A consumer brand of desktop engravers and small CNC mills, made for it under contract, needs a linear drive for one axis: a stepper motor with a ball screw and flanged nut. Its customers fit and replace the drive themselves, so it must bolt to existing brackets without alignment work. The machine's rails take all side loads and keep the nut from turning. Its controller ends the stroke.

The drive works indoors at 5 to 35 °C, among wood dust and fine chips. The motor bracket is 3 mm thick. With its M3 cap heads and the nut's M4 cap heads, it takes up the first 10 mm before the motor face.

The contract maker is a small-motor firm with presses, moulding, machining, heat treatment, winding and electronics assembly. Its suppliers cover castings, forgings, extrusions, sintered parts, springs, magnets, bearings, plating and cable sets.

| Need | Target or limit |
|---|---|
| Volume | 20,000 a year |
| Motor face | NEMA 17: four M3 on a 31 mm square, pilot 22 × 2 mm; machine screws enter 4.5 mm |
| Screw | 12 mm diameter, 4 mm lead, right hand |
| Nut bracket | bore 22 H7, six M4 on a 32 mm circle, room 42 × 30 mm |
| Travel | 64 mm |
| Thrust | 280 N at 40 mm/s; 565 N held at standstill |
| Payload | 2.5 kg, also upright |
| Full step | 0.025 mm at most |
| Lost motion on reversal | 0.05 mm at most |
| Motor body | 42.3 mm square, 45 mm long; connector up to 6 mm proud, unplugged |
| Overall length | 170 mm at most |
| Mass | 550 g at most, without lead |
| Supply | 24 V chopper driver, 1.7 A a phase, about 21 W at rated work |
| Bearing life | 10,000 h at rated thrust |
| Price at the works | €20 |

---

## From thrust to torque

With a 4 mm lead and 90% efficiency, 565 N asks for 565 × 0.004 / (2π × 0.9) = 0.40 N m at standstill. Running at 280 N asks for 0.20 N m, and 40 mm/s is 600 rpm. The payload is only 25 N, but cutting thrust reverses, so the bearings must take the full force both ways.

The length before the motor face adds up as 10 mm for the machine's bracket and heads, 1 mm of margin, 64 mm of travel, a 35 mm nut and 2 mm of screw beyond it: 112 mm. The end stop takes 8 mm more.

## Motor and screw as one shaft

| Choice | Taken | Alternative | Why it loses |
|---|---|---|---|
| Screw to motor | the screw's own journal carries the rotor | coupling and support bearing | about 45 mm more: near 205 mm against 170, and it needs aligning |
| Motor type | hybrid, 1.8° | claw-pole, 7.5° | 0.083 mm a step against 0.025 |
| Bearings | two 608s | two 625s, 5 × 16 × 5 | even rated at 1,700 N they last at most (1700/326)³ million turns, some 4,000 h at rated thrust against 10,000 |
| Axial location | wave washer | clamped angular-contact pair | stiffer, but a locknut works against the €20 |
| Ball return | deflectors inside the nut | return tube | the balls reach a radius of 7.34; a 3.2 mm tube ends at 10.54, leaving under 0.5 mm in the barrel |

The body is 40 mm long: a 7.5 mm front cap, 23 mm of stator and a 9.5 mm rear cap. The screw is 158 mm long, 38 of them inside the motor and 8 under the end stop, and the drive measures 160 mm overall.

## Torque from a 26 mm bore

The rotor has 50 teeth, which gives 1.8° and 0.02 mm a step. Eight poles stand 45° apart, or 6.25 tooth pitches, so neighbouring poles serve alternate phases. Two cores of 18 sheets sit half a tooth apart on either side of an axially magnetised ring.

The air gap is 0.06 mm a side. With the largest bore and the largest rotor it is 0.063, and the errors of register, bearing seats, run-out, fit and warmth add up to an estimated 0.058. The bore is therefore honed on the whole stack and the rims ground on the whole rotor. Each cap's register enters the bore and is turned in one chucking with its bearing seat.

Each coil has 36 turns of 0.38 mm wire, four coils to a phase. At 68 mm a turn that is 9.8 m and 1.5 Ω. Two phases lose 2 × 1.7² × 1.5 = 8.7 W; with 12.6 W at the shaft the input is 21 W. I estimate 0.40 N m held with a warm magnet and 0.20 N m at 600 rpm. Both need a sample.

## Thrust through the rotor

A pull on the nut passes from the journal through the rotor sleeve into the front bearing. The sleeve is aluminium, because a steel one would short the magnet. It is at least 0.012 mm tight on the journal. At 90 °C aluminium's greater expansion leaves about 0.005 mm, some 11 MPa over 500 mm². With a friction of 0.15 that grips 0.8 kN dry, against 565 N, and retaining compound adds to it. But pressing flattens both surfaces, which can use up much of the 0.005 mm. That loss has to be worked out, and the bonded fit tried at 90 °C, before release.

A push passes from the screw's collar through the inner rings, sleeve and spacer to the rear bearing, then through washer, shim and rear cap into four tie screws: 141 N each.

The washer preloads both bearings with 95 N/mm × 0.48 mm = 46 N, above the payload. A harder push lays it flat after about 0.02 mm of float, set by a shim picked for each motor. The shims are sorted by measured thickness in steps of 0.01 mm.

In a pull the front bearing carries 280 + 46 = 326 N. With an axial factor of 1.21 that is 394 N, and (3450/394)³ million turns at 600 rpm last 18,600 h. Held at 565 N it carries 611 of its 1,370 N static rating.

## Balls, chips and grease

Three circuits of 16 balls, 2.381 mm in diameter, run on a 12.3 mm circle. About 13 in each circuit carry at once, so 565 N puts some 20 N on a ball at its 45° contact. The grade of balls is picked for each nut and screw to leave 0.0025 mm of play a flank: 4 × 0.0025 / sin 45° = 0.014 mm along the axis. Twice that play would give 0.03 mm.

A wiper in each end of the nut follows the screw's groove against chips. An M6 port in the flange takes grease.

If the controller fails, nothing else keeps the nut from running off the free end and losing its balls. An aluminium ring on the screw's 8 mm plain end therefore stops it, 2 mm beyond its travel. At 20 mm across the ring catches the nut's end face, yet passes the 22 mm bore of the nut bracket. The tip of an M3 set screw enters the plain end and presses on it with 565 / (3 × 0.9) = 209 MPa, which unhardened C45 bears.

## Making 20,000 a year

A motor holds 82 sheets, 1.64 million a year, which pays for progressive dies. The caps hold about 16 cm³ of metal. In zinc they would add some 60 g. The pieces already add up to nearly 500 g, so that would pass the 550 g limit, and the caps are aluminium.

| Pieces | Material | Process and what it asks |
|---|---|---|
| Caps | aluminium A380 | die-cast with 1° and 3° draft; about 0.4 mm stock on turned faces |
| Stator and rotor sheets | M400-50A, 0.5 mm | stamped; half-sheared pegs interlock them |
| Insulators | PA6 | moulded, 0.5° draft |
| Ball screw | steel C45 | turned, plain end drilled, groove chased and induction hardened, journal ground, groove lapped |
| End stop | aluminium 6061-T6 | turned, cross-drilled, tapped |
| Nut body | 16MnCr5 | turned, milled, drilled, carburised, ground, lapped |
| Rotor sleeve | aluminium 6061-T6 | turned, reamed, keyway milled |
| Deflectors | acetal | moulded |
| Wipers; spacer | PA6; PA6-GF30 | moulded |
| Tie screws | steel C10C | cold-headed, thread rolled, zinc plated |
| Insulating ring, label | PET | die-cut |
| Board | FR4 | etched and routed |

Bearings, balls, magnet, wire, washer, shim, set screws, socket, lead and the mandrel's tube are bought.

## Wiring

The coil ends are soldered to a small board on the rear insulator. Its six-way socket, rated 2 A, opens to one side. Phase A uses ways 1 and 4, phase B 3 and 6. The four-core lead plugs in, so a damaged lead can be changed without opening the motor.

## Assembly and service

1. Hone and paint the stack, fit the insulators, wind the coils, then stake and solder the board.
2. Bond cores and magnet on the sleeve and grind the rims.
3. Press front bearing and rotor on the journal, slip on the spacer and press on the rear bearing.
4. Lay shim, washer and insulating film in the rear cap; add stator and shaft.
5. Slide the front cap over the screw and tighten the tie screws from the rear.
6. Load the nut on a mandrel and wind it onto the screw, flange first, then fix the end stop.

The nut must come off onto a mandrel too, or its balls fall out. Its flange will not pass a 22 mm pilot hole, so it has to come off whenever the drive is fitted to a closed motor bracket. Customers do this themselves, so each drive is to be packed with a mandrel. It is a PA6 tube, 9.6 mm outside, 8.2 mm inside and 50 mm long, which slips over the screw's plain end up to the thread once the end stop is off.

## Check against the brief

The model that follows does not yet have three things: the packed mandrel, angular-contact bearings and a spring on the machine's carriage. All three hold up its release.

| Target | Verdict |
|---|---|
| Volume | to be tested: dies and moulds suit it; the chased groove is the slow step, and rolling is the one to study |
| Motor face | met at nominal size: 4.7 mm of thread is free above the tie screws, only 0.2 more than needed, so they are made 32.5 to 32.7 mm long, and the 0.2 is left to the stack and caps. A stack half a sheet short, by 0.25 mm, would use it up, so limits for the length of stack and caps have to be worked out |
| Screw and nut bracket | met: 12 × 4 mm; barrel 21.99, flange 42 × 30 mm |
| Travel 64 mm | met; the flange face runs from 11 to 75 mm |
| 280 N at 40 mm/s | to be tested |
| 565 N held | missed: the torque is still to be tested, and the bearing is at 0.45 of its static rating, above the usual axial guide of 0.25 for so small a deep-groove bearing. Shielded angular-contact bearings of the same 8 × 22 × 7 mm must replace both 608s; their life, price and effect on the air gap have to be worked out |
| Payload 2.5 kg | met with the current on: 25 N, under the 46 N preload; missed upright with it off, when the payload can sink |
| Full step | met: 0.02 mm |
| Lost motion | missed at full thrust: 0.014 mm up to 46 N of push and 0.014 + 0.02 = 0.034 beyond, but the give under load comes on top. I estimate 0.015 mm in each 608 at 280 N: 0.034 + 2 × 0.015 = 0.064 mm. Twice the play in the nut and shims in 0.05 mm steps would make 0.08 before any give. The give of the angular-contact bearings has to be worked out; a warm run must show that the float does not close |
| Body and connector | met as drawn: 42.2 mm over paint and label, 40 mm long, socket 5.2 mm proud without its plug; the cast caps need a tolerance that keeps them under 42.3 mm |
| Overall length | met: 160 mm with the end stop |
| Mass | met: about 495 g as the sum of the pieces |
| Supply and input | 21 W calculated with copper at 20 °C and without iron loss; missed with the winding at 100 °C: 8.7 × 1.31 + 12.6 = 24 W. The buyer must be asked whether the supply can give that, or the winding's resistance must come down; to be tested |
| Bearing life | 18,600 h calculated for the 608s, with no side load; still to be worked out for the angular-contact bearings |
| 5 to 35 °C | to be tested: the winding's temperature in a 35 °C room |
| Dust and chips | to be tested; the nut is wiped, the motor has no seals |
| No alignment work | to be tested; pilot and barrel locate the drive, but brackets out of line bend the screw |
| €20 | not costed; the single shaft, castings and stampings serve it, the angular-contact bearings and the carriage's spring work against it |

The float is the price of the washer; the rest of the lost motion is play in the nut and give in the bearings. The air gap has only 0.005 mm in hand, and that on estimated errors, so it is not shown that the rotor always runs free: the sum has to be worked out again from measured parts. The winding may reach 100 °C, so the PA6 needs an ageing test. A trial must show that the end stop stands the nut's blow at 40 mm/s. There is no brake when the current is off. For upright use a constant-force spring on the machine's carriage must carry the 25 N, as a brake will not fit the 5 mm left in the body. Its fixing and price have to be settled with the buyer, and a trial with the current cut on the way down must show that the payload stays up.

design.py (build123d, millimetres) builds the pieces and their assembly, and ends with product, the parts list, where each made piece names the folder of its shop programs. Its other words: bodies: what moves as one, the first standing still; joins: how the copies of a body hold; joints: a tree, each at 0 in the pose drawn; flexible: thin and springy; couples: gears, screws, belts and cables; cables: drawn only; order: each copy with the way it comes from, and how far; show: about six seconds of the product at work; stands: false if it is held, hung or bolted down; mounted: what a wall, door or bench holds; set: formed after fitting; part_of: the larger machine; in_place: wound, tied or threaded where it sits; yearly: how many are made in a year; spec: the ratings, loads, sizes and flows of such a product; lead: screwed in along its way; drives: what moves each axis; tools: tool points with their payload; tolerances: datums, sizes and fits that matter, by piece. Part 1 of 2:

FILE: design.py
"""Hybrid stepper motor, NEMA 17, whose shaft is a 12 x 4 ball screw with a flanged nut.

Every piece is built about its own z axis, which is the motor's; its +y is the side of the socket.
"""

import math
from functools import cache

from build123d import *


# Frame
FRAME = 42.0
CAP_CORNER_D, CAP_BLEND = 54.0, 1.2
STACK_CORNER_D, STACK_BLEND = 50.0, 2.0
FRONT_L = 7.5
REAR_L = 9.5
BOLT_SQUARE = 31.0  # NEMA 17 face: four M3 on a 31 square, pilot 22 x 2
PILOT_D, PILOT_H = 21.98, 2.0  # 22 h8
M3, M3_PITCH = 3.0, 0.5
TIE_HOLE_D = 3.2
TIE_L, TIE_THREAD_L, TIE_SHANK_D = 32.7, 8.0, 2.7  # leaves 4.7 of the face's threads to the host, whose screws enter 4.5; length 0/-0.2
CROSS_L, CROSS_W, CROSS_DEPTH = 3.0, 0.7, 1.5
TIE_HEAD_D, TIE_HEAD_H, TIE_SEAT_DEPTH = 5.6, 2.4, 2.6
TIE_HEAD_SIDE, TIE_HEAD_FLAT, TIE_HEAD_R = 1.1, 3.4, 1.6
TIE_SEAT_D = 6.0

# Die-cast caps
CAP_STOCK = 0.4
CAP_DRAFT, CORE_DRAFT = 1.0, 3.0
CAP_EDGE_R, CAST_BLEND = 0.8, 0.5
CAP_FLOOR = 2.5
FRONT_POCKET_AF, REAR_POCKET_AF = 38.0, 38.6  # the rear one clears the board too
REGISTER_D, REGISTER_H = 25.99, 1.1  # h7: centres the cap in the honed bore, on two sheets
REGISTER_LIMITS, REGISTER_POSITION = [-0.011, 0.01], 0.02  # 26 h7, true to the bearing seat
BOSS_R = 13.25
SHOULDER_D, SHOULDER_RELIEF = 19.0, 0.3  # bears on the outer ring only
FRONT_HOLE_D = 13.0
REAR_HOLE_D = 9.0
TIE_PAD_D, TIE_PAD_H = 9.0, 1.2
LIP_W, LIP_T, LIP_OUT = 16.0, 3.0, 4.0
LIP_RIM = 1.2
LEAD_IN = 0.3

# Laminations
SHEET = 0.5
STATOR_SHEETS = 46
CORE_SHEETS = 18
POLES, POLE_TEETH, POLE_TOOTH_ANGLE = 8, 6, 7.1
ROTOR_TEETH = 50
STATOR_BORE, AIR_GAP = 26.0, 0.06
TOOTH_GAP_W, TOOTH_GAP_DEPTH = 1.0, 0.6  # round at the bottom, so that the teeth widen toward their roots
SLOT_BACK_AF = 37.0
SLOT_OPENING = 1.63  # for the winding needle
POLE_W = 3.5
SHOE_R, SHOE_ANGLE = 14.8, 20.0  # the back of a pole shoe, thickest at the pole, where it carries the flux of two teeth
NICK_AT, NICK_R, NICK_DEPTH = 2.8, 0.5, 0.25  # marks the sheet's turn in the stack
LOCK_D, LOCK_H = 1.2, 0.25  # half-sheared interlocks
STATOR_LOCK_AT = (11.5, 18.6)
ROTOR_LOCK_R, ROTOR_LOCKS = 8.5, 5
CORE_BORE, KEY_W, KEY_H = 11.0, 2.5, 0.5  # a tab in the bore clocks the core on the sleeve

# Winding: 36 turns of 0.38 wire a pole, 1.5 ohm a phase; over the enamel they fill 69% of a coil's side
LINER = 0.85
LINER_PLAY = 0.03
LINER_L = 11.4
LINER_DRAFT = 0.5
SHOE_GUARD_W, SHOE_GUARD_H = 9.4, 4.2
FRONT_WALL_H, REAR_WALL_H = 4.5, 4.9
COIL_TURNS, WIRE_D = 36, 0.38
COIL_BUILD = 3.4  # at the back of the slot, where neighbours leave 2.4 for the needle
PEG_AT, PEG_D, PEG_HOLE_D, PEG_POST_D = (7.0, 17.2), 1.6, 1.8, 2.1
PEG_HEAD_D, PEG_HEAD_H = 2.6, 0.5
CHEEK_OUT = 3.7
FILM_T, FILM_AF, FILM_BORE = 0.2, 34.0, 28.6

# Board and socket: JST PH, six ways, side entry (S6B-PH-K)
BOARD_T = 1.0
BOARD_W, BOARD_OUT = 14.5, 4.6
BOARD_FOOT_Y, BOARD_FOOT_W, BOARD_NECK_Y = 15.0, 21.0, 19.2
WAYS, WAY_PITCH = 6, 2.0
PHASE_WAYS = {"A": (1, 4), "B": (3, 6)}
PIN_Y, PIN_W, PIN_HOLE_D, PIN_Z = 19.9, 0.5, 0.75, 3.0
PAD_Y, PAD_HOLE_D = 16.4, 0.6  # coil ends
SOCKET_W, SOCKET_H, SOCKET_WALL = 13.9, 4.8, 0.5
SOCKET_HEEL, SOCKET_BACK, SOCKET_FLOOR, SOCKET_MOUTH = -1.35, 0.4, 1.4, 6.25
SOCKET_WINDOW_W = 9.0

# Rotor: shielded ball bearings 608, 8 x 22 x 7, C 3450 N and C0 1370 N; the front one takes pull, the rear one push
JOURNAL_D, JOURNAL_OVER = 8.0, 0.004  # ground to k5
UNDERCUT_W, UNDERCUT_DEPTH = 0.9, 0.1  # run-out for the wheel at the collar
BEARING_D, BEARING_W = 22.0, 7.0
INNER_RING_D, OUTER_RING_BORE, RACE_R, RACE_PLAY = 12.5, 13.0, 0.8, 0.12
BEARING_SEAT_D = BEARING_D + 0.01  # H7: the outer rings slide under the preload
BEARING_SEAT_LIMITS = [-0.01, 0.011]  # 22 H7
GLUE_PLAY = 0.03  # the cores slide on the sleeve and are bonded, so that its bore stays as reamed
SLEEVE_D = CORE_BORE - GLUE_PLAY
SLEEVE_BORE = 7.98  # reamed to H6, pressed on the journal
SLEEVE_RIM_D, SLEEVE_RIM_L = 12.0, 0.5  # stops the cores, and bears on the front inner ring
KEYWAY_W, KEYWAY_DEPTH = KEY_W + GLUE_PLAY, KEY_H + 0.1
MAGNET_D, MAGNET_BORE, MAGNET_T = 24.0, 11.2, 2.0
SPACER_D, SPACER_L = 11.5, 1.5
WAVE_D, WAVE_BORE, WAVE_T = 21.7, 16.3, 0.3  # 95 N/mm
WAVE_PRELOAD, END_FLOAT = 0.48, 0.02  # 46 N; a harder push moves the screw by the float and lays the washer flat, at 980 MPa
WAVE_GAP = WAVE_T + END_FLOAT
SHIM_D, SHIM_BORE, SHIM_T = 21.9, 16.0, 0.5  # picked for each motor from 0.2 to 0.8, in measured steps of 0.01, to set the float
COLLAR_D, COLLAR_L = 9.6, 1.0

# Ball screw 1204, right hand, gothic arch
SCREW_D, LEAD = 12.0, 4.0
SHAFT_L = 158.0  # with its journal and the plain end under the stop
BALL_D, BALL_CIRCLE_D = 2.381, 12.3  # 3/32 inch balls
ARCH_R, CONTACT_ANGLE = 1.3, 45.0
BALL_PLAY = 0.0025  # on each flank, 0.014 along the axis in all; set by the grade of balls that is loaded
FLANK_ANGLE, CREST_R = 55.0, 0.5
CREASE_DEPTH, CREASE_FLOOR = 0.15, 0.1
END_CHAMFER = 1.0
CENTRE_D = 3.0
STOP_D, STOP_BORE, STOP_L = 20.0, 8.06, 8.0  # catches the nut's end face, and passes the nut bracket's bore
STOP_HOLE_D, STOP_SUNK = 3.2, 1.2  # where the tip of the stop's set screw enters the plain end

# Nut SFU1204: flange 42 x 30 x 8, six holes of 4.5 on a circle of 32
NUT_L, BARREL_D, NUT_BORE = 35.0, 21.99, 12.3  # barrel 22 g6
FLANGE_D, FLANGE_AF, FLANGE_T = 42.0, 30.0, 8.0
FLANGE_PCD, FLANGE_HOLE_D, FLANGE_HOLE_ANGLES = 32.0, 4.5, (45, 90, 135, 225, 270, 315)
NUT_CHAMFER = 0.5
RELIEF_W, RELIEF_DEPTH = 1.1, 0.2
SEAT_RELIEF_D, SEAT_RELIEF_DEPTH, RUN_OUT_ANGLE = 24.5, 0.1, 3.0  # a ring in the flange's seat; its rim slopes as the insert's edge does
RECESS_D, RECESS_DEPTH = 15.5, 4.5
WIPER_D, WIPER_BORE, WIPER_W = 15.4, 12.2, 4.0
RIB_R, RIB_ANGLE = 1.1, 270.0
SET_SCREW_AT, SET_SCREW_L, SET_SCREW_ANGLE = 2.5, 3.0, 180.0
SET_HOLE_D, SET_HOLE_DEPTH = 3.5, 3.5
PORT_ANGLE, PORT_D, PORT_DEPTH, PORT_DRILLED, OIL_HOLE_D = 292.5, 6.0, 6.0, 8.0, 4.0  # M6 grease port
WINDOW_D, WINDOW_ANGLE = 8.0, 108.0
DEFLECTOR_SUNK = 0.4
DIMPLE_D, DIMPLE_DEPTH = 2.6, 0.2
DEFLECTOR_OVER = 0.09  # interference on the diameter
CIRCUITS, CIRCUIT_BALLS = 3, 16
RETURN_ANGLE, RETURN_LIFT, CHANNEL_R = 64.0, 1.25, 1.3
RIDING_LIFT = 1.14  # the balls ride low in the return channel, just over the crest
WING_R, WING_REACH = 1.18, 4.9
NUT_AT, NUT_ROLL = 37.7, -4.0
STROKE, STROKE_MARGIN = 64.0, 1.0
HOST_ROOM = 10.0  # before the motor face: a bracket of 3, its M3 cap heads, and the M4 cap heads on the nut's flange

# Label and lead
LABEL_L, LABEL_W, LABEL_R, LABEL_T = 25.0, 15.0, 1.5, 0.1
CORE_D = 1.3
PLUG_W, PLUG_T, PLUG_L = 12.7, 3.6, 6.8
HEADER_WAYS, HEADER_PITCH, HEADER_L = 4, 2.54, 14.0  # for 0.64 square pins
HANK_W, HANK_H = 12.0, 6.2
STRAP_W, STRAP_T, STRAP_R = 2.5, 1.0, 2.4
HANK_AT = (-64.0, 21.0)

# Places along the axis, from the motor face
STACK_L = STATOR_SHEETS * SHEET
STACK_FRONT = -FRONT_L
STACK_REAR = STACK_FRONT - STACK_L
STACK_MID = STACK_FRONT - STACK_L / 2
ROTOR_D = STATOR_BORE - 2 * AIR_GAP
ROTOR_L = 2 * CORE_SHEETS * SHEET + MAGNET_T
ROTOR_FRONT, ROTOR_REAR = STACK_MID + ROTOR_L / 2, STACK_MID - ROTOR_L / 2
JOURNAL_FRONT = ROTOR_FRONT + SLEEVE_RIM_L + BEARING_W
REAR_BEARING_AT = ROTOR_REAR - SPACER_L - BEARING_W
JOURNAL_REAR = REAR_BEARING_AT - 0.5
THREAD_START = JOURNAL_FRONT + COLLAR_L
SCREW_L = JOURNAL_REAR + SHAFT_L
THREAD_END = SCREW_L - STOP_L
FRONT_SEAT_DEPTH = JOURNAL_FRONT - STACK_FRONT
REAR_SEAT_DEPTH = STACK_REAR - REAR_BEARING_AT + WAVE_GAP + SHIM_T
BOARD_TOP = STACK_REAR - REAR_WALL_H
TIE_AT = [(sx * BOLT_SQUARE / 2, sy * BOLT_SQUARE / 2) for sx, sy in ((1, 1), (-1, 1), (-1, -1), (1, -1))]
WAY_X = {way: ((WAYS + 1) / 2 - way) * WAY_PITCH for way in range(1, WAYS + 1)}
USED_WAYS = sorted(way for pair in PHASE_WAYS.values() for way in pair)
SET_SCREW_Z = (SET_SCREW_AT, NUT_L - SET_SCREW_AT)  # from the flange face

# Ball track
BALL_R = BALL_CIRCLE_D / 2
ARCH_SHIFT = (ARCH_R - BALL_D / 2 - BALL_PLAY) * math.sin(math.radians(CONTACT_ANGLE))
HELIX_STRETCH = math.hypot(1, LEAD / (math.pi * BALL_CIRCLE_D))  # the arch is true across the helix, and wider along the axis
WINDOWS = [(NUT_L / 2 + k * LEAD * (1 + 1 / CIRCUITS), WINDOW_ANGLE + k * 360 / CIRCUITS) for k in (-1, 0, 1)]
NUT_GROOVE_Z = (NUT_L / 2 + LEAD / 2 - LEAD * WINDOW_ANGLE / 360) % LEAD  # where the groove crosses the nut's +x
SCREW_ROLL = NUT_ROLL - 360 * (NUT_AT + NUT_GROOVE_Z) / LEAD  # the screw's groove crosses its +x at z = 0

ON_BASE = (Align.CENTER, Align.CENTER, Align.MIN)
UNDER_TOP = (Align.CENTER, Align.CENTER, Align.MAX)


def tan(degrees):
    return math.tan(math.radians(degrees))


def polar(r, degrees):
    return r * math.cos(math.radians(degrees)), r * math.sin(math.radians(degrees))


def radial(degrees, z, r=0.0):
    """A plane at radius r and height z that looks outward."""
    return Plane((*polar(r, degrees), z), x_dir=(0, 0, 1), z_dir=(*polar(1, degrees), 0))


def turned(points):
    """A solid of revolution about z from (radius, z) corners; a third number rounds that corner."""
    with BuildPart() as body:
        with BuildSketch(Plane.XZ) as section:
            Polygon(*[p[:2] for p in points], align=None)
            for r, z, blend in (p for p in points if len(p) == 3):
                fillet(section.vertices().sort_by_distance((r, z))[0], blend)
        revolve(axis=Axis.Z)
    return body.part


def drill_point(d):
    return d / 2 / tan(59)


def drilled(d, depth):
    """A blind hole from z = 0 down, with the drill's point."""
    return turned([(0, 0), (d / 2, 0), (d / 2, -depth), (0, -depth - drill_point(d))])


def ring(outer, bore, length, edge=0.0):
    with BuildPart() as body:
        with BuildSketch():
            Circle(outer / 2)
            Circle(bore / 2, mode=Mode.SUBTRACT)
        extrude(amount=length)
        if edge:
            chamfer(body.edges().filter_by(GeomType.CIRCLE), edge)
    return body.part


def frame_outline(corner_d, blend):
    with BuildSketch() as outline:
        Rectangle(FRAME, FRAME)
        Circle(corner_d / 2, mode=Mode.INTERSECT)
        fillet(outline.vertices(), blend)
    return outline.sketch


def octagon(across_flats, corner_r=0.0):
    with BuildSketch() as outline:
        RegularPolygon(across_flats / 2, POLES, major_radius=False, rotation=180 / POLES)
        if corner_r:
            fillet(outline.vertices(), corner_r)
    return outline.sketch


def drafted(sketch, z, height, angle):
    """The sketch raised from z; its sides lean in by the angle."""
    with BuildPart() as body:
        with BuildSketch(Plane.XY.offset(z)):
            add(sketch)
        extrude(amount=height)
        sides = [f for f in body.faces() if abs(f.normal_at().Z) < 0.5]
        draft(sides, Plane((0, 0, z), z_dir=(0, 0, math.copysign(1, height))), angle)
    return body.part


# ---------------------------------------------------------------- end caps: z = 0 lies on the stack, +z points away from it


def coil_pocket(length, across_flats):
    return drafted(octagon(across_flats, 1.5), -CAP_STOCK, length - CAP_FLOOR + CAP_STOCK, CORE_DRAFT)


def cap_shell(length, height, pocket_af):
    """What both castings share: walls, octagonal pocket for the coil ends, and the bearing boss."""
    floor = length - CAP_FLOOR
    boss_end = -REGISTER_H - CAP_STOCK
    with BuildPart() as shell:
        add(drafted(frame_outline(CAP_CORNER_D, CAP_BLEND), -CAP_STOCK, height + CAP_STOCK, CAP_DRAFT))
        fillet(shell.faces().sort_by(Axis.Z)[-1].edges(), CAP_EDGE_R)
        add(coil_pocket(length, pocket_af), mode=Mode.SUBTRACT)
        add(turned([(0, boss_end), (BOSS_R, boss_end), (BOSS_R + (floor - boss_end) * tan(CORE_DRAFT), floor), (0, floor)]))
        fillet(shell.edges().filter_by_position(Axis.Z, floor - 0.01, floor + 0.01), CAP_EDGE_R)
    return shell.part


def cored_pocket(depth):
    """The corners of the bearing pocket as cast, from its mouth to its floor."""
    r = BEARING_D / 2 - CAP_STOCK / 2
    mouth = -REGISTER_H - CAP_STOCK
    return [(0, mouth), (r, mouth), (r - (depth - mouth) * tan(CORE_DRAFT), depth - CAP_STOCK, CAST_BLEND)]


def stack_side_cut(depth):
    """Seat, register and bearing pocket, which are turned in one chucking."""
    seat, register, end = BEARING_SEAT_D / 2, REGISTER_D / 2, -REGISTER_H
    return turned([(0, end - 1), (FRAME, end - 1), (FRAME, 0), (register, 0),
                   (register, end + LEAD_IN), (register - LEAD_IN, end), (seat + LEAD_IN, end), (seat, end + LEAD_IN), (seat, depth), (0, depth)])


@cache
def make_front_casting():
    face, top = FRONT_L + CAP_STOCK, FRONT_L + PILOT_H + CAP_STOCK
    pilot, hole = PILOT_D / 2 + CAP_STOCK, FRONT_HOLE_D / 2 - 1.5 * CAP_STOCK
    with BuildPart() as casting:
        add(cap_shell(FRONT_L, face, FRONT_POCKET_AF))
        add(turned([(0, FRONT_L), (pilot + 2, FRONT_L), (pilot + 2, face), (pilot + 0.1, face, CAST_BLEND), (pilot, top), (0, top)]))
        add(turned([*cored_pocket(FRONT_SEAT_DEPTH), (hole, FRONT_SEAT_DEPTH - CAP_STOCK), (hole + 0.3, top), (0, top)]), mode=Mode.SUBTRACT)
    return casting.part


def make_front_cap():
    pilot, top = PILOT_D / 2, FRONT_L + PILOT_H
    with BuildPart() as cap:
        add(make_front_casting())
        add(stack_side_cut(FRONT_SEAT_DEPTH), mode=Mode.SUBTRACT)
        Cylinder(SHOULDER_D / 2, FRONT_SEAT_DEPTH + SHOULDER_RELIEF, align=ON_BASE, mode=Mode.SUBTRACT)
        Cylinder(FRONT_HOLE_D / 2, top, align=ON_BASE, mode=Mode.SUBTRACT)
        add(turned([(0, top), (pilot - LEAD_IN, top), (pilot, top - LEAD_IN), (pilot, FRONT_L), (FRAME, FRONT_L), (FRAME, top + 1), (0, top + 1)]), mode=Mode.SUBTRACT)
        with Locations(Plane.XY.offset(FRONT_L)):
            with Locations(*TIE_AT):
                CounterSinkHole(M3 / 2, M3 / 2 + LEAD_IN, FRONT_L, 90)
    return cap.part


def socket_notch():
    """The gap in the rear cap's wall; it ends on the lip."""
    with BuildSketch() as plan:
        with Locations((0, FRAME / 2 + 3)):
            Rectangle(LIP_W + 0.6, 14)
    return drafted(plan.sketch, -CAP_STOCK, REAR_L - LIP_T + CAP_STOCK, CAP_DRAFT)


def pin_room():
    # The floor runs on into the lip, under the socket's pins
    with BuildSketch() as plan:
        with Locations((0, FRAME / 2 + LIP_OUT - LIP_RIM)):
            Rectangle(LIP_W - 2 * LIP_RIM, 8, align=(Align.CENTER, Align.MAX))
    return drafted(plan.sketch, REAR_L - CAP_FLOOR - 1, 1, CORE_DRAFT)


@cache
def make_rear_casting():
    floor, lip_face, seat = REAR_L - CAP_FLOOR, REAR_L - LIP_T, REAR_L - TIE_SEAT_DEPTH
    hole, seat_r = REAR_HOLE_D / 2, TIE_SEAT_D / 2
    with BuildSketch() as lip_plan:
        with Locations((0, FRAME / 2 - 2)):
            Rectangle(LIP_W, LIP_OUT + 2, align=(Align.CENTER, Align.MIN))
        fillet(lip_plan.vertices().group_by(Axis.Y)[-1], 1.0)
    with BuildPart() as lip:
        add(drafted(lip_plan.sketch, lip_face, LIP_T, CAP_DRAFT))
        fillet(lip.faces().sort_by(Axis.Z)[-1].edges(), CAP_EDGE_R)
    with BuildPart() as casting:
        add(cap_shell(REAR_L, REAR_L, REAR_POCKET_AF))
        add(socket_notch(), mode=Mode.SUBTRACT)
        add(lip.part)
        add(pin_room(), mode=Mode.SUBTRACT)
        with Locations(*[(x, y, floor - TIE_PAD_H) for x, y in TIE_AT]):
            Cone(TIE_PAD_D / 2 - 0.1, TIE_PAD_D / 2, TIE_PAD_H + 0.5, align=ON_BASE)
        with Locations(*[(x, y, seat) for x, y in TIE_AT]):
            Cone(seat_r, seat_r + TIE_SEAT_DEPTH * tan(CORE_DRAFT), TIE_SEAT_DEPTH, align=ON_BASE, mode=Mode.SUBTRACT)
        add(turned([*cored_pocket(REAR_SEAT_DEPTH), (hole, REAR_SEAT_DEPTH - CAP_STOCK), (hole + 0.2, REAR_L), (0, REAR_L)]), mode=Mode.SUBTRACT)
    return casting.part


def make_rear_cap():
    with BuildPart() as cap:
        add(make_rear_casting())
        add(stack_side_cut(REAR_SEAT_DEPTH), mode=Mode.SUBTRACT)
        with Locations(*TIE_AT):
            Hole(TIE_HOLE_D / 2, REAR_L)
    return cap.part


# ---------------------------------------------------------------- laminations: the interlocks stand up along +z


def pole_corners(grow=0.0):
    """Half of a pole along +x, from the shoe's tip to the corner of the slot, grown all round."""
    side, back = POLE_W / 2 + grow, SLOT_BACK_AF / 2 - grow
    shoe = lambda y: SHOE_R + grow / math.cos(math.radians(SHOE_ANGLE)) - (y - POLE_W / 2) * tan(SHOE_ANGLE)
    return [(shoe(SHOE_GUARD_W / 2), SHOE_GUARD_W / 2), (shoe(side), side), (back, side), (back, back * tan(180 / POLES))]


def across_slot(corners):
    """The same corners on the next pole's side of the slot."""
    return [polar(math.hypot(x, y), 360 / POLES - math.degrees(math.atan2(y, x))) for x, y in reversed(corners)]


def slot_corners():
    """One winding slot with its opening, which reaches into the bore."""
    half = 180 / POLES
    edge = lambda x: x * tan(half) - SLOT_OPENING / 2 / math.cos(math.radians(half))
    tip = (SHOE_R + (POLE_W / 2 - edge(0)) * tan(SHOE_ANGLE)) / (1 + tan(half) * tan(SHOE_ANGLE))
    inside = STATOR_BORE / 2 - 2
    side = [(inside, edge(inside)), (tip, edge(tip)), *pole_corners()[1:]]
    return side + across_slot(side)[1:]


STATOR_GAP_ANGLES = [360 / POLES * pole + POLE_TOOTH_ANGLE * (k - (POLE_TEETH - 2) / 2) for pole in range(POLES) for k in range(POLE_TEETH - 1)]
STATOR_LOCKS = [(sx * a, sy * b) for a, b in (STATOR_LOCK_AT, STATOR_LOCK_AT[::-1]) for sx in (1, -1) for sy in (1, -1)]
ROTOR_LOCK_AT = [polar(ROTOR_LOCK_R, 360 / ROTOR_LOCKS * k) for k in range(ROTOR_LOCKS)]
# The tab lies on +y, a quarter pitch off a tooth, so a core that is turned over about y stands half a tooth from the other
ROTOR_GAP_ANGLES = [360 / ROTOR_TEETH * (k + 0.25) for k in range(ROTOR_TEETH)]
NICK_CENTRE = (-NICK_AT, FRAME / 2 + NICK_R - NICK_DEPTH)


@cache
def stator_plan():
    with BuildSketch() as plan:
        add(frame_outline(STACK_CORNER_D, STACK_BLEND))
        Circle(STATOR_BORE / 2, mode=Mode.SUBTRACT)
        with PolarLocations(0, POLES):
            Polygon(*slot_corners(), align=None, mode=Mode.SUBTRACT)
        with Locations(*[Location(polar(STATOR_BORE / 2, a), a) for a in STATOR_GAP_ANGLES]):
            SlotOverall(2 * TOOTH_GAP_DEPTH, TOOTH_GAP_W, mode=Mode.SUBTRACT)
        with Locations(*TIE_AT):
            Circle(TIE_HOLE_D / 2, mode=Mode.SUBTRACT)
        with Locations(NICK_CENTRE):
            Circle(NICK_R, mode=Mode.SUBTRACT)
    return plan.sketch


def core_bore():
    with BuildSketch() as bore:
        Circle(CORE_BORE / 2)
        with Locations((0, CORE_BORE / 2)):
            RectangleRounded(KEY_W, 2 * KEY_H, 0.1, mode=Mode.SUBTRACT)
    return bore.sketch


@cache
def rotor_plan():
    with BuildSketch() as plan:
        Circle(ROTOR_D / 2)
        with PolarLocations(ROTOR_D / 2, ROTOR_TEETH, start_angle=ROTOR_GAP_ANGLES[0]):
            SlotOverall(2 * TOOTH_GAP_DEPTH, TOOTH_GAP_W, mode=Mode.SUBTRACT)
        add(core_bore(), mode=Mode.SUBTRACT)
    return plan.sketch


def lamination(plan, locks, last):
    """A sheet with half-sheared pegs that lock into the next; the last of a stack has holes for them."""
    with BuildPart() as sheet:
        extrude(plan, amount=SHEET)
        with Locations(*locks):
            Cylinder(LOCK_D / 2, SHEET if last else LOCK_H, align=ON_BASE, mode=Mode.SUBTRACT)
        if not last:
            with Locations(*[(x, y, SHEET) for x, y in locks]):
                Cylinder(LOCK_D / 2, LOCK_H, align=ON_BASE)
    return sheet.part


def make_stator_sheet():
    return lamination(stator_plan(), STATOR_LOCKS, last=False)


def make_stator_end_sheet():
    return lamination(stator_plan(), STATOR_LOCKS, last=True)


def make_rotor_sheet():
    return lamination(rotor_plan(), ROTOR_LOCK_AT, last=False)


def make_rotor_end_sheet():
    return lamination(rotor_plan(), ROTOR_LOCK_AT, last=True)


# ---------------------------------------------------------------- winding: an insulator's z = 0 lies on the stack, +z points away from it


def insulator(wall_h):
    """Slot liners below z = 0; above it a saddle on each pole, between a guard on the shoe and the outer wall."""
    iron, wire, shoe = pole_corners(LINER_PLAY), pole_corners(LINER), pole_corners(-0.2)
    flip = lambda corners: [(x, -y) for x, y in reversed(corners)]
    with BuildSketch() as liner:
        Polygon(*iron, *across_slot(iron)[1:], *across_slot(wire)[::-1], *wire[-2::-1], align=None)
        fillet([liner.vertices().sort_by_distance(p)[0] for p in wire[1:] + across_slot(wire)[1:-1]], LINER / 2)
    with BuildSketch() as guard:
        Polygon(*wire[:2], *flip(wire[:2]), *flip(shoe[:2])[::-1], *shoe[1::-1], align=None)
    with BuildSketch() as wall:
        add(octagon(2 * iron[2][0]))
        add(octagon(2 * wire[2][0], LINER / 2), mode=Mode.SUBTRACT)
    with BuildPart() as saddle:
        with Locations(((SHOE_R + SLOT_BACK_AF / 2) / 2, 0)):
            Box(SLOT_BACK_AF / 2 - SHOE_R - LINER, POLE_W + 2 * LINER, LINER, align=ON_BASE)
        fillet(saddle.edges().filter_by(Axis.X).group_by(Axis.Z)[-1], LINER - 0.2)
    with BuildPart() as body:
        add(drafted(wall.sketch, 0, wall_h, LINER_DRAFT))
        with PolarLocations(0, POLES):
            add(drafted(guard.sketch, 0, SHOE_GUARD_H, LINER_DRAFT))
            add(saddle.part)
            add(drafted(liner.sketch, 0, -LINER_L, LINER_DRAFT))
    return body.part


def make_front_insulator():
    return insulator(FRONT_WALL_H)


def make_rear_insulator(staked=True):
    """Adds two cheeks beside the socket and two pegs, whose ends are staked over the board."""
    inner, outer, root = SOCKET_W / 2 + 0.15, LIP_W / 2, SLOT_BACK_AF / 2 - 1.0
    pegs = [(side * PEG_AT[0], PEG_AT[1]) for side in (1, -1)]
    with BuildPart() as body:
        add(insulator(REAR_WALL_H))
        for side in (1, -1):
            with BuildSketch(mode=Mode.PRIVATE) as cheek:
                with Locations((side * (inner + outer) / 2, root)):
                    Rectangle(outer - inner, FRAME / 2 + CHEEK_OUT - root, align=(Align.CENTER, Align.MIN))
            add(drafted(cheek.sketch, 0, REAR_WALL_H, LINER_DRAFT))
        with Locations(*pegs):
            Cone(PEG_POST_D / 2, PEG_POST_D / 2 - REAR_WALL_H * tan(LINER_DRAFT), REAR_WALL_H, align=ON_BASE)
        with Locations(*[(x, y, REAR_WALL_H) for x, y in pegs]):
            Cylinder(PEG_D / 2, BOARD_T + PEG_HEAD_H * (1 if staked else (PEG_HEAD_D / PEG_D) ** 2), align=ON_BASE)
        if staked:
            with Locations(*[(x, y, REAR_WALL_H + BOARD_T) for x, y in pegs]):
                Cylinder(PEG_HEAD_D / 2, PEG_HEAD_H, align=ON_BASE)
        chamfer(body.edges().group_by(Axis.Z)[-1], LEAD_IN / 2)
    return body.part


GUARD_FACE = [(x + 0.05, y) for x, y in pole_corners(LINER)[:2]]  # what the coil lies against, from the shoe's tip to the pole
COIL_FROM, COIL_TO = GUARD_FACE[0][0], SLOT_BACK_AF / 2 - LINER


def coil_build(x):
    """The layers end on the guard's edge, and rise from there with the slot toward its back."""
    at_guard = (SHOE_GUARD_W - POLE_W) / 2 - LINER
    return at_guard + (COIL_BUILD - at_guard) * (x - COIL_FROM) / (COIL_TO - COIL_FROM)


def make_coil():
    """Wound round the pole that lies along +x; z = 0 is the middle of the stack."""
    width, length, corner = POLE_W + 2 * LINER, STACK_L + 2 * LINER, LINER - 0.2
    guard, root, edge = [(0, SHOE_GUARD_W / 2), *GUARD_FACE], GUARD_FACE[1][0], LINER / 3
    with BuildPart() as coil:
        for x in (COIL_FROM, COIL_TO):
            with BuildSketch(Plane.YZ.offset(x)):
                RectangleRounded(width + 2 * coil_build(x), length + 2 * coil_build(x), corner + coil_build(x))
        loft(ruled=True)
        fillet(coil.faces().sort_by(Axis.X)[-1].edges(), WIRE_D / 2)
        with BuildSketch():
            Polygon(*[(x, -y) for x, y in guard], *reversed(guard), align=None)
        extrude(amount=length, both=True, mode=Mode.SUBTRACT)
        # The first layer lies on the pole's liner, clear of its round corners
        for x, flare in ((root - edge, 2 * edge), (root + edge, 0), (COIL_TO - edge, 0), (COIL_TO + edge, 2 * edge)):
            with BuildSketch(Plane.YZ.offset(x)):
                RectangleRounded(width + 2 * flare, length + 2 * flare, corner + flare)
        loft(ruled=True, mode=Mode.SUBTRACT)
    return coil.part


@cache
def film_plan():
    with BuildSketch() as plan:
        add(octagon(FILM_AF))
        with Locations((0, FRAME / 2 + LIP_OUT - LIP_RIM - 0.3)):  # the tab lies under the socket's pins
            Rectangle(WAYS * WAY_PITCH + 0.4, 8, align=(Align.CENTER, Align.MAX))
        fillet(plan.vertices(), 0.5)
        Circle(FILM_BORE / 2, mode=Mode.SUBTRACT)
    return plan.sketch


def make_insulating_ring():
    with BuildPart() as film:
        extrude(film_plan(), amount=FILM_T)
    return film.part


def board_corners():
    side = [(BOARD_FOOT_W / 2, BOARD_FOOT_Y), (BOARD_FOOT_W / 2, BOARD_NECK_Y - (BOARD_FOOT_W - BOARD_W) / 2), (BOARD_W / 2, BOARD_NECK_Y), (BOARD_W / 2, FRAME / 2 + BOARD_OUT)]
    return side + [(-x, y) for x, y in reversed(side)]


def make_board():
    with BuildPart() as board:
        with BuildSketch():
            Polygon(*board_corners(), align=None)
            with Locations(*[(side * PEG_AT[0], PEG_AT[1]) for side in (1, -1)]):
                Circle(PEG_HOLE_D / 2, mode=Mode.SUBTRACT)
            with Locations(*[(x, PIN_Y) for x in WAY_X.values()]):
                Circle(PIN_HOLE_D / 2, mode=Mode.SUBTRACT)
            with Locations(*[(WAY_X[way], PAD_Y) for way in USED_WAYS]):
                Circle(PAD_HOLE_D / 2, mode=Mode.SUBTRACT)
        extrude(amount=BOARD_T)
    return board.part


def make_socket():
    """Stands on z = 0, its pin row along x, its mouth toward +y."""
    from_back = (Align.CENTER, Align.MIN, Align.MIN)
    with BuildPart() as socket:
        with Locations((0, SOCKET_HEEL)):
            Box(SOCKET_W, SOCKET_MOUTH - SOCKET_HEEL, SOCKET_H, align=from_back)
            Box(SOCKET_W - 1.4, SOCKET_BACK - SOCKET_HEEL, SOCKET_H, align=from_back, mode=Mode.SUBTRACT)
        with Locations((0, SOCKET_FLOOR, SOCKET_WALL)):
            Box(SOCKET_W - 2 * SOCKET_WALL, SOCKET_MOUTH, SOCKET_H - 2 * SOCKET_WALL, align=from_back, mode=Mode.SUBTRACT)
        with Locations((0, SOCKET_FLOOR + 0.6, SOCKET_WALL)):
            Box(SOCKET_WINDOW_W, SOCKET_MOUTH, SOCKET_H, align=from_back, mode=Mode.SUBTRACT)
        with Locations((0, SOCKET_MOUTH - 1.8, PIN_Z - 0.4)):
            Box(SOCKET_W, 2, 0.8, align=from_back, mode=Mode.SUBTRACT)
        with Locations(*[(x, 0, PIN_Z - PIN_W / 2) for x in WAY_X.values()]):
            Box(PIN_W, SOCKET_MOUTH, PIN_W, align=from_back, mode=Mode.SUBTRACT)
    return socket.part


def make_socket_pin():
    """Its tail is trimmed after soldering."""
    with BuildPart() as pin:
        with Locations((0, 0, PIN_Z + PIN_W / 2)):
            Box(PIN_W, PIN_W, PIN_Z + PIN_W / 2 + BOARD_T + 0.6, align=UNDER_TOP)
            Box(PIN_W, SOCKET_MOUTH - 1.2, PIN_W, align=(Align.CENTER, Align.MIN, Align.MAX))
    return pin.part


@cache
def label_plan():
    with BuildSketch() as plan:
        RectangleRounded(LABEL_W, LABEL_L, LABEL_R)
    return plan.sketch


def make_label():
    with BuildPart() as label:
        extrude(label_plan(), amount=LABEL_T)
    return label.part


# ---------------------------------------------------------------- rotor


def make_rotor_sleeve():
    """Non-magnetic, so that the steel journal does not short the magnet. The cores go on from z = 0, their tabs in the keyway on +y."""
    bore, seat, rim, end = SLEEVE_BORE / 2, SLEEVE_D / 2, SLEEVE_RIM_D / 2, ROTOR_L + SLEEVE_RIM_L
    with BuildPart() as sleeve:
        add(turned([(bore + LEAD_IN, 0), (seat - LEAD_IN, 0), (seat, LEAD_IN), (seat, ROTOR_L), (rim, ROTOR_L), (rim, end),
                    (bore + LEAD_IN, end), (bore, end - LEAD_IN), (bore, LEAD_IN)]))
        with Locations((0, seat - KEYWAY_DEPTH)):
            Box(KEYWAY_W, rim, end, align=(Align.CENTER, Align.MIN, Align.MIN), mode=Mode.SUBTRACT)
    return sleeve.part


def make_magnet():
    return ring(MAGNET_D, MAGNET_BORE, MAGNET_T, 0.2)


def make_spacer():
    with BuildPart() as spacer:
        add(ring(SPACER_D, JOURNAL_D + 0.15, SPACER_L))
        chamfer(spacer.edges().group_by(Axis.Z)[-1].sort_by(SortBy.RADIUS)[0], LEAD_IN)
    return spacer.part


def make_inner_ring():
    with BuildPart() as inner:
        add(ring(INNER_RING_D, JOURNAL_D, BEARING_W, 0.2))
        with Locations((0, 0, BEARING_W / 2)):
            Torus(INNER_RING_D / 2, RACE_R)
    return inner.part


def make_outer_ring():
    with BuildPart() as outer:
        add(ring(BEARING_D, OUTER_RING_BORE, BEARING_W, LEAD_IN))
        with Locations((0, 0, BEARING_W / 2)):
            Torus(INNER_RING_D / 2, RACE_R + RACE_PLAY, mode=Mode.SUBTRACT)
    return outer.part


def make_shim():
    return ring(SHIM_D, SHIM_BORE, SHIM_T)


def make_wave_washer():
    """Three waves about z = 0, higher by the preload than the gap that it sits in."""
    rise, steps = (WAVE_GAP + WAVE_PRELOAD - WAVE_T) / 2, 6
    sections = [Plane((*polar((WAVE_D + WAVE_BORE) / 4, a), rise * math.cos(math.radians(3 * a))), x_dir=(*polar(1, a), 0), z_dir=(*polar(1, a + 90), 0))
                for a in (120 / steps * k for k in range(steps + 1))]
    with BuildPart() as wave:
        with BuildSketch(*sections):
            Rectangle((WAVE_D - WAVE_BORE) / 2, WAVE_T)
        loft()
    with BuildPart() as washer:
        with PolarLocations(0, 3):
            add(wave.part)
    return washer.part


# ---------------------------------------------------------------- ball screw


def helical(section, turns=1.0):
    """Sweeps a section (x the radius, y along the axis) up the right-hand helix that starts on +x at z = 0."""
    with BuildPart() as coil:
        with BuildLine() as path:
            Helix(LEAD, LEAD * turns, BALL_R)
        with BuildSketch(Plane.XZ):
            add(section)
        sweep(path=path.line, is_frenet=True)
    return coil.part


def arch_point(degrees, outward):
    """A point (radius, z) of the groove's upper flank, so many degrees from the bottom; outward is 1 in the nut, -1 on the screw."""
    depth, width = polar(ARCH_R, degrees)
    return BALL_R + outward * (depth - ARCH_SHIFT), (width - ARCH_SHIFT) * HELIX_STRETCH


ARCH_APEX = math.degrees(math.asin(ARCH_SHIFT / ARCH_R))


def flank_z(r, outward):
    """Half the width of the groove at radius r, on the straight flank that follows the arch."""
    foot_r, foot_z = arch_point(FLANK_ANGLE, outward)
    return foot_z + outward * (foot_r - r) / tan(FLANK_ANGLE)


def crest_point(degrees):
    """A point of the round between flank and crest, where it slopes by so many degrees."""
    rise, run = polar(CREST_R, FLANK_ANGLE)
    centre_r = SCREW_D / 2 - CREST_R + 0.02
    centre_z = flank_z(centre_r + rise, -1) + run
    return centre_r + polar(CREST_R, degrees)[0], centre_z - polar(CREST_R, degrees)[1]


def screw_groove():
    over, crest = SCREW_D / 2 + 0.3, [crest_point(a) for a in (FLANK_ANGLE, 30, 10)]
    with BuildSketch() as section:
        with BuildLine():
            arch = ThreePointArc(*[arch_point(a, -1) for a in (ARCH_APEX, 30, FLANK_ANGLE)])
            Line(arch @ 1, crest[0])
            ThreePointArc(*crest)
            Polyline(crest[-1], (over, crest[-1][1]), (over, 0))
            mirror(about=Plane.XZ)
        make_face()
    return section.sketch


def nut_groove():
    inside = NUT_BORE / 2 - 0.3
    with BuildSketch() as section:
        with BuildLine():
            arch = ThreePointArc(*[arch_point(a, 1) for a in (ARCH_APEX, 30, FLANK_ANGLE)])
            Polyline(arch @ 1, (inside, flank_z(inside, 1)), (inside, 0))
            mirror(about=Plane.XZ)
        make_face()
    return section.sketch


def make_ball_screw():
    """z = 0 is the motor face."""
    r, journal, collar, centre = SCREW_D / 2, (JOURNAL_D + JOURNAL_OVER) / 2, COLLAR_D / 2, CENTRE_D / 2 / tan(30)
    neck, undercut = JOURNAL_D / 2 - UNDERCUT_DEPTH, JOURNAL_FRONT - UNDERCUT_W
    with BuildSketch() as crease:
        Polygon(*[(r - CREASE_DEPTH + rise, LEAD / 2 + side * (CREASE_FLOOR / 2 + rise * tan(30))) for rise, side in ((0, 1), (0, -1), (0.3, -1), (0.3, 1))], align=None)
    with BuildPart() as screw:
        add(turned([(0, JOURNAL_REAR + centre), (CENTRE_D / 2, JOURNAL_REAR), (journal - LEAD_IN, JOURNAL_REAR), (journal, JOURNAL_REAR + LEAD_IN),
                    (journal, undercut), (neck, undercut), (neck, JOURNAL_FRONT), (collar, JOURNAL_FRONT),
                    (collar, THREAD_START), (r, THREAD_START), (r, THREAD_END - END_CHAMFER), (r - END_CHAMFER, THREAD_END),
                    (JOURNAL_D / 2, THREAD_END), (JOURNAL_D / 2, SCREW_L - LEAD_IN), (JOURNAL_D / 2 - LEAD_IN, SCREW_L), (CENTRE_D / 2, SCREW_L),
                    (0, SCREW_L - centre)]))
        with Locations(radial(0, THREAD_END + STOP_L / 2, JOURNAL_D / 2 - STOP_SUNK)):
            Cylinder(STOP_HOLE_D / 2, JOURNAL_D, align=ON_BASE, mode=Mode.SUBTRACT)
        for section in (screw_groove(), crease.sketch):
            with Locations(*[Location((0, 0, LEAD * (k + 0.25)), (0, 0, 90)) for k in range(-2, round(THREAD_END / LEAD) + 1)]):
                add(helical(section), mode=Mode.SUBTRACT)
    return screw.part


def make_end_stop():
    """Slips on the screw's plain end, where a set screw locks it; z = 0 faces the nut."""
    with BuildPart() as collar:
        add(ring(STOP_D, STOP_BORE, STOP_L, LEAD_IN))
        with Locations(radial(0, STOP_L / 2)):
            Cylinder(M3 / 2, STOP_D, align=ON_BASE, mode=Mode.SUBTRACT)
    return collar.part


def nut_profile():
    """Corners (radius, z) of the turned nut; z = 0 is the flange's outer face."""
    flange, barrel, recess, c = FLANGE_D / 2, BARREL_D / 2, RECESS_D / 2, NUT_CHAMFER
    relief, sunk = SEAT_RELIEF_D / 2, FLANGE_T - SEAT_RELIEF_DEPTH
    return [(recess + LEAD_IN, 0), (flange - c, 0), (flange, c), (flange, FLANGE_T - c), (flange - c, FLANGE_T),
            (relief + SEAT_RELIEF_DEPTH / tan(RUN_OUT_ANGLE), FLANGE_T), (relief, sunk), (barrel - RELIEF_DEPTH, sunk),
            (barrel - RELIEF_DEPTH, FLANGE_T + RELIEF_W), (barrel, FLANGE_T + RELIEF_W), (barrel, NUT_L - c), (barrel - c, NUT_L),
            (recess + LEAD_IN, NUT_L), (recess, NUT_L - LEAD_IN), (recess, NUT_L - RECESS_DEPTH), (NUT_BORE / 2, NUT_L - RECESS_DEPTH),
            (NUT_BORE / 2, RECESS_DEPTH), (recess, RECESS_DEPTH), (recess, LEAD_IN)]


def make_nut_body():
    with BuildPart() as nut:
        add(turned(nut_profile()))
        with Locations(*[(0, 0, NUT_GROOVE_Z + LEAD * k) for k in range(-1, round(NUT_L / LEAD) - 1)]):
            add(helical(nut_groove()), mode=Mode.SUBTRACT)
        Box(FLANGE_AF, 2 * FLANGE_D, 3 * NUT_L, mode=Mode.INTERSECT)
        with Locations(*[(*polar(FLANGE_PCD / 2, a), 0) for a in FLANGE_HOLE_ANGLES]):
            Hole(FLANGE_HOLE_D / 2, FLANGE_T + 1)
            Cone(FLANGE_HOLE_D / 2 + LEAD_IN, FLANGE_HOLE_D / 2, LEAD_IN, align=ON_BASE, mode=Mode.SUBTRACT)
        with Locations(*[radial(angle, z) for z, angle in WINDOWS]):
            Cylinder(WINDOW_D / 2, BARREL_D, align=ON_BASE, mode=Mode.SUBTRACT)
        with Locations(*[radial(SET_SCREW_ANGLE, z) for z in SET_SCREW_Z]):
            Cylinder(M3 / 2, FLANGE_D, align=ON_BASE, mode=Mode.SUBTRACT)
        with Locations(radial(SET_SCREW_ANGLE, NUT_L - SET_SCREW_AT, BARREL_D / 2)):
            Cone(0, SET_HOLE_D / 2, SET_HOLE_D / 2, align=UNDER_TOP, mode=Mode.SUBTRACT)
        with Locations(radial(SET_SCREW_ANGLE, SET_SCREW_AT, FLANGE_AF / 2)):
            add(drilled(SET_HOLE_D, SET_HOLE_DEPTH), mode=Mode.SUBTRACT)
        with Locations(radial(PORT_ANGLE, FLANGE_T / 2, FLANGE_D / 2)):
            CounterBoreHole(OIL_HOLE_D / 2, PORT_D / 2, PORT_DEPTH, FLANGE_D / 2)
            add(drilled(PORT_D - 1, PORT_DRILLED), mode=Mode.SUBTRACT)
    return nut.part


def track(degrees, lift=RETURN_LIFT):
    """The balls' centre line in one circuit, whose deflector lies on +x at z = 0: a turn of the helix, then back over the crest."""
    angle = (degrees + 180) % 360 - 180
    t = min(max(angle / RETURN_ANGLE + 0.5, 0), 1)
    crossed = t**3 * (10 - 15 * t + 6 * t * t)
    return Vector(*polar(BALL_R + lift * math.sin(math.pi * t) ** 2, angle), LEAD * (angle / 360 + 0.5 - crossed))


def ball_places():
    """Evenly along the track, from the top of the return."""
    line = Edge.make_spline([track(a, RIDING_LIFT) for a in range(0, 360, 3)], periodic=True)
    return [line @ (k / CIRCUIT_BALLS) for k in range(CIRCUIT_BALLS)]


@cache
def return_channel():
    """The S-shaped way through a deflector, open toward the screw."""
    sections = []
    for angle in range(-44, 45, 4):
        way = (track(angle + 0.1) - track(angle - 0.1)).normalized()
        level = Vector(0, way.Y, way.Z)
        with BuildSketch(Plane(track(angle), x_dir=Vector(1, 0, 0).cross(level), z_dir=level)) as section:
            with BuildLine():
                roof = CHANNEL_R / level.length
                Spline(*[(CHANNEL_R * math.cos(math.radians(a)), roof * math.sin(math.radians(a))) for a in range(0, 181, 30)], tangents=((0, 1), (0, -1)))
                Polyline((CHANNEL_R, 0), (CHANNEL_R + 0.05, -2.5), (-CHANNEL_R - 0.05, -2.5), (-CHANNEL_R, 0))
            make_face()
        sections.append(section.sketch)
    return loft(sections)

def make_deflector():
    """On the screw's axis, its plug along +x. Two wings lie in the nut's idle groove: they clock it and keep it in."""
    with BuildSketch() as wing_section:
        with Locations((BALL_R, 0)):
            Circle(WING_R)
    wing = helical(wing_section.sketch, 40 / 360)
    with BuildPart() as deflector:
        with Locations(*[Location((0, 0, side * LEAD / 2 + LEAD * start / 360), (0, 0, start)) for side, start in ((1, 20), (-1, -60))]):
            add(wing)
        Box(BARREL_D, 2 * WING_REACH, BARREL_D, mode=Mode.INTERSECT)
        with Locations(radial(0, 0)):
            Cylinder((WINDOW_D + DEFLECTOR_OVER) / 2, BARREL_D, align=ON_BASE)
        Cylinder(BARREL_D / 2 - DEFLECTOR_SUNK, BARREL_D, mode=Mode.INTERSECT)
        chamfer(deflector.faces().sort_by(Axis.X)[-1].edges(), LEAD_IN / 2)
        with Locations(radial(0, 0, BARREL_D / 2 - DEFLECTOR_SUNK - DIMPLE_DEPTH)):
            Cylinder(DIMPLE_D / 2, DIMPLE_DEPTH + 1, align=ON_BASE, mode=Mode.SUBTRACT)
        Cylinder(NUT_BORE / 2, BARREL_D, mode=Mode.SUBTRACT)
        add(return_channel(), mode=Mode.SUBTRACT)
    return deflector.part


def make_wiper():
    """z = 0 is its middle, where the rib that runs in the screw's groove crosses +x."""
    with BuildSketch() as rib:
        with Locations((BALL_R, 0)):
            Circle(RIB_R)
    thread = helical(rib.sketch, RIB_ANGLE / 360)
    with BuildPart() as wiper:
        Cylinder(WIPER_D / 2, WIPER_W)
        chamfer(wiper.edges().group_by(Axis.Z)[-1], LEAD_IN)
        Cylinder(WIPER_BORE / 2, WIPER_W, mode=Mode.SUBTRACT)
        with Locations(Location((0, 0, -LEAD * RIB_ANGLE / 720), (0, 0, -RIB_ANGLE / 2))):
            add(thread)
        Box(2 * WIPER_D, 2 * WIPER_D, WIPER_W, mode=Mode.INTERSECT)
    return wiper.part


# ---------------------------------------------------------------- balls, screws and the lead


def make_ball():
    with BuildPart() as ball:
        Sphere(BALL_D / 2)
    return ball.part


def tie_head_arc():
    with BuildLine() as dome:
        RadiusArc((TIE_HEAD_D / 2, TIE_HEAD_SIDE), (TIE_HEAD_FLAT / 2, TIE_HEAD_H), -TIE_HEAD_R)
    return dome.line


def make_tie_screw():
    """Pan head with a cross recess; the thread is rolled on the tip only."""
    shank, run_out, dome = TIE_SHANK_D / 2, TIE_THREAD_L - TIE_L, tie_head_arc()
    with BuildPart() as screw:
        with BuildSketch(Plane.XZ):
            with BuildLine():
                add(dome)
                Polyline(dome @ 1, (0, TIE_HEAD_H), (0, -TIE_L), (M3 / 2, -TIE_L), (M3 / 2, run_out), (shank, run_out), (shank, 0), (TIE_HEAD_D / 2, 0), dome @ 0)
            make_face()
        revolve(axis=Axis.Z)
        with BuildSketch(Plane.XY.offset(TIE_HEAD_H)):
            Rectangle(CROSS_L, CROSS_W)
            Rectangle(CROSS_W, CROSS_L)
        extrude(amount=-CROSS_DEPTH, mode=Mode.SUBTRACT)
    return screw.part


def make_set_screw():
    with BuildPart() as screw:
        Cylinder(M3 / 2, SET_SCREW_L, align=UNDER_TOP)
        chamfer(screw.edges().filter_by(GeomType.CIRCLE), LEAD_IN)
        with BuildSketch():
            RegularPolygon(0.75, 6, major_radius=False)
        extrude(amount=-1.2, mode=Mode.SUBTRACT)
    return screw.part


def make_motor_plug():
    """Mating face on z = 0, wires toward +z."""
    with BuildPart() as plug:
        Box(PLUG_W, PLUG_T, PLUG_L, align=ON_BASE)
        chamfer(plug.edges().group_by(Axis.Z)[0], LEAD_IN)
        with Locations((0, 0, PLUG_L)):
            Box(SOCKET_W, PLUG_T + 0.4, 1.5, align=UNDER_TOP)
        with Locations((0, PLUG_T / 2, 1.0)):  # key, which enters the socket's window
            Box(SOCKET_WINDOW_W - 0.4, 1.0, PLUG_L - 1.0, align=ON_BASE)
        with Locations(*[(x, PIN_Z - SOCKET_H / 2) for x in WAY_X.values()]):
            Cylinder(0.4, 4, align=ON_BASE, mode=Mode.SUBTRACT)
        with Locations(*[(x, 0, PLUG_L) for x in WAY_X.values()]):
            Box(CORE_D + 0.1, 2.0, 2.0, align=UNDER_TOP, mode=Mode.SUBTRACT)
    return plug.part


HEADER_X = [(k - (HEADER_WAYS - 1) / 2) * HEADER_PITCH for k in range(HEADER_WAYS)]


def make_driver_plug():
    """Mating face on z = 0, wires toward +z."""
    with BuildPart() as plug:
        Box(HEADER_WAYS * HEADER_PITCH, HEADER_PITCH, HEADER_L, align=ON_BASE)
        with Locations(*[(x, 0) for x in HEADER_X]):
            Box(1.0, 1.0, 6, align=ON_BASE, mode=Mode.SUBTRACT)
        with Locations(*[(x, 0, HEADER_L) for x in HEADER_X]):
            Box(1.8, 1.8, 3, align=UNDER_TOP, mode=Mode.SUBTRACT)
        with Locations(*[(x, HEADER_PITCH / 2, HEADER_L / 2) for x in HEADER_X]):  # latch windows
            Box(1.5, 0.8, 3, mode=Mode.SUBTRACT)
    return plug.part


def make_cable_tie():
    """Drawn shut round a hank that runs along y."""
    with BuildPart() as tie:
        with BuildSketch(Plane.XZ):
            RectangleRounded(HANK_W + 2 * STRAP_T, HANK_H + 2 * STRAP_T, STRAP_R + STRAP_T)
            RectangleRounded(HANK_W, HANK_H, STRAP_R, mode=Mode.SUBTRACT)
        extrude(amount=STRAP_W / 2, both=True)
        with BuildSketch(Plane.XZ):
            with Locations((-HANK_W / 2 - 0.1, -HANK_H / 2 - STRAP_T)):
                RectangleRounded(4.2, 4.6, 0.6, align=(Align.MAX, Align.MIN))
        extrude(amount=STRAP_W / 2 + 0.8, both=True)
    return tie.part


# ---------------------------------------------------------------- places

AXIS = Location(Plane((0, 0, FRAME / 2), x_dir=(0, 1, 0), z_dir=(1, 0, 0)))
FLIP = Rot(0, 180, 0)
NUT = AXIS * Pos(0, 0, NUT_AT) * Rot(0, 0, NUT_ROLL)
CIRCUIT_PLACES = [NUT * Pos(0, 0, z) * Rot(0, 0, angle) for z, angle in WINDOWS]
BALL_PLACES = [circuit * Pos(p) for circuit in CIRCUIT_PLACES for p in ball_places()]
SOCKET = AXIS * Pos(0, PIN_Y, BOARD_TOP)
HANK = Pos(*HANK_AT, HANK_H / 2 + STRAP_T)
DRIVER_PLUG = Location((-71.3, -36.1, 6.5), (-96, 4, 59))
MOTOR_PLUG = Location((-55.4, -28.2, 8.8), (-109, 3, 58))


def at(z, turn=0.0):
    return AXIS * Pos(0, 0, z) * Rot(0, 0, turn)


def point(place, x=0.0, y=0.0, z=0.0):
    return list((place * Pos(x, y, z)).position)


def way(place, x, y, z):
    return list((Vector(point(place, x, y, z)) - place.position).normalized())


END_STOP = at(THREAD_END, SCREW_ROLL)
SET_SCREW_PLACES = [*[NUT * Location(radial(SET_SCREW_ANGLE, z, WIPER_D / 2 + SET_SCREW_L)) for z in SET_SCREW_Z],
                    END_STOP * Location(radial(0, STOP_L / 2, JOURNAL_D / 2 - STOP_SUNK + SET_SCREW_L))]


def core_places(front):
    """A rotor core from its outer sheet to its end sheet, which lies on the magnet; the front core is turned over."""
    start = at(ROTOR_FRONT) * FLIP if front else at(ROTOR_REAR)
    return [start * Pos(0, 0, k * SHEET) for k in range(CORE_SHEETS)]


# ---------------------------------------------------------------- wires

# The hank's outer turn as (x, y, heading) from the tie: up its left side, round the far loop, back and round the near loop
FAR_LOOP = [(-4.6, -0.3, 90), (-8.2, 3.7, 175), (-15.5, 11.7, 90), (-7.5, 19.7, 0), (3.0, 19.2, -3), (11.0, 11.2, -90), (6.7, 4.1, -153), (4.5, 0.5, -90)]
NEAR_LOOP = [(7.5, -5.0, -35), (17.0, -9.0, -15), (22.5, -15.5, -90), (16.0, -22.0, 178), (2.0, -19.0, 165), (-4.4, -10.0, 90)]
HANK_TURNS = 4
PLUG_X = {way: -x for way, x in WAY_X.items()}  # the plug faces the socket, so its ways run the other way
# Each core from the top of the hank down: its colour, its way in the motor plug, its place in the driver plug
CORES = [("#e0404a", 1, 0), ("#3545a8", 6, 2), ("#12756a", 3, 3), ("#1c1a1c", 4, 1)]


def stop(position, direction):
    return ["frame", list(position), list(Vector(direction).normalized())]


def lead_core(level, motor_way, driver_place):
    """From the driver plug up to the tie, round the hank, and from inside it under the near loop to the motor plug."""
    x0, y0 = HANK_AT
    z = HANK.position.Z + (1.5 - level) * CORE_D
    turns = [(spot, turn) for turn in range(HANK_TURNS) for spot in FAR_LOOP + NEAR_LOOP][: -len(NEAR_LOOP)]
    hank = [stop((x0 + x + polar(turn * CORE_D, a - 90)[0], y0 + y + polar(turn * CORE_D, a - 90)[1], z), (*polar(1, a), 0)) for (x, y, a), turn in turns]
    under = x0 + 4.0 + level * CORE_D
    return [stop(point(DRIVER_PLUG, HEADER_X[driver_place], 0, HEADER_L - 3), way(DRIVER_PLUG, 0, 0, 1)),
            stop(point(DRIVER_PLUG, HEADER_X[driver_place], 0, HEADER_L + 2), way(DRIVER_PLUG, 0, 0, 1)),
            stop((x0 - 6.3, y0 - 12, z), (0.1, 1, 0)),
            *hank,
            stop((under, y0 - 19, CORE_D / 2), (0, -1, 0)),
            stop(point(MOTOR_PLUG, PLUG_X[motor_way], 0, PLUG_L + 2), way(MOTOR_PLUG, 0, 0, -1)),
            stop(point(MOTOR_PLUG, PLUG_X[motor_way], 0, PLUG_L - 2), way(MOTOR_PLUG, 0, 0, -1))]


CROSSOVER_R = 16.4
COIL_LEAD_ANGLE = 6.0  # a coil's two ends lie so far to either side of its pole


def over_coils(angle, lift, r=CROSSOVER_R):
    """A stop of a wire that runs round the rear insulator, behind the coil ends."""
    return stop(point(AXIS, *polar(r, angle), STACK_REAR - LINER - coil_build(r) - lift), way(AXIS, *polar(1, angle + 90), 0))


def on_pad(motor_way, direction):
    return stop(point(AXIS, WAY_X[motor_way], PAD_Y, BOARD_TOP - BOARD_T / 2), way(AXIS, 0, 0, direction))
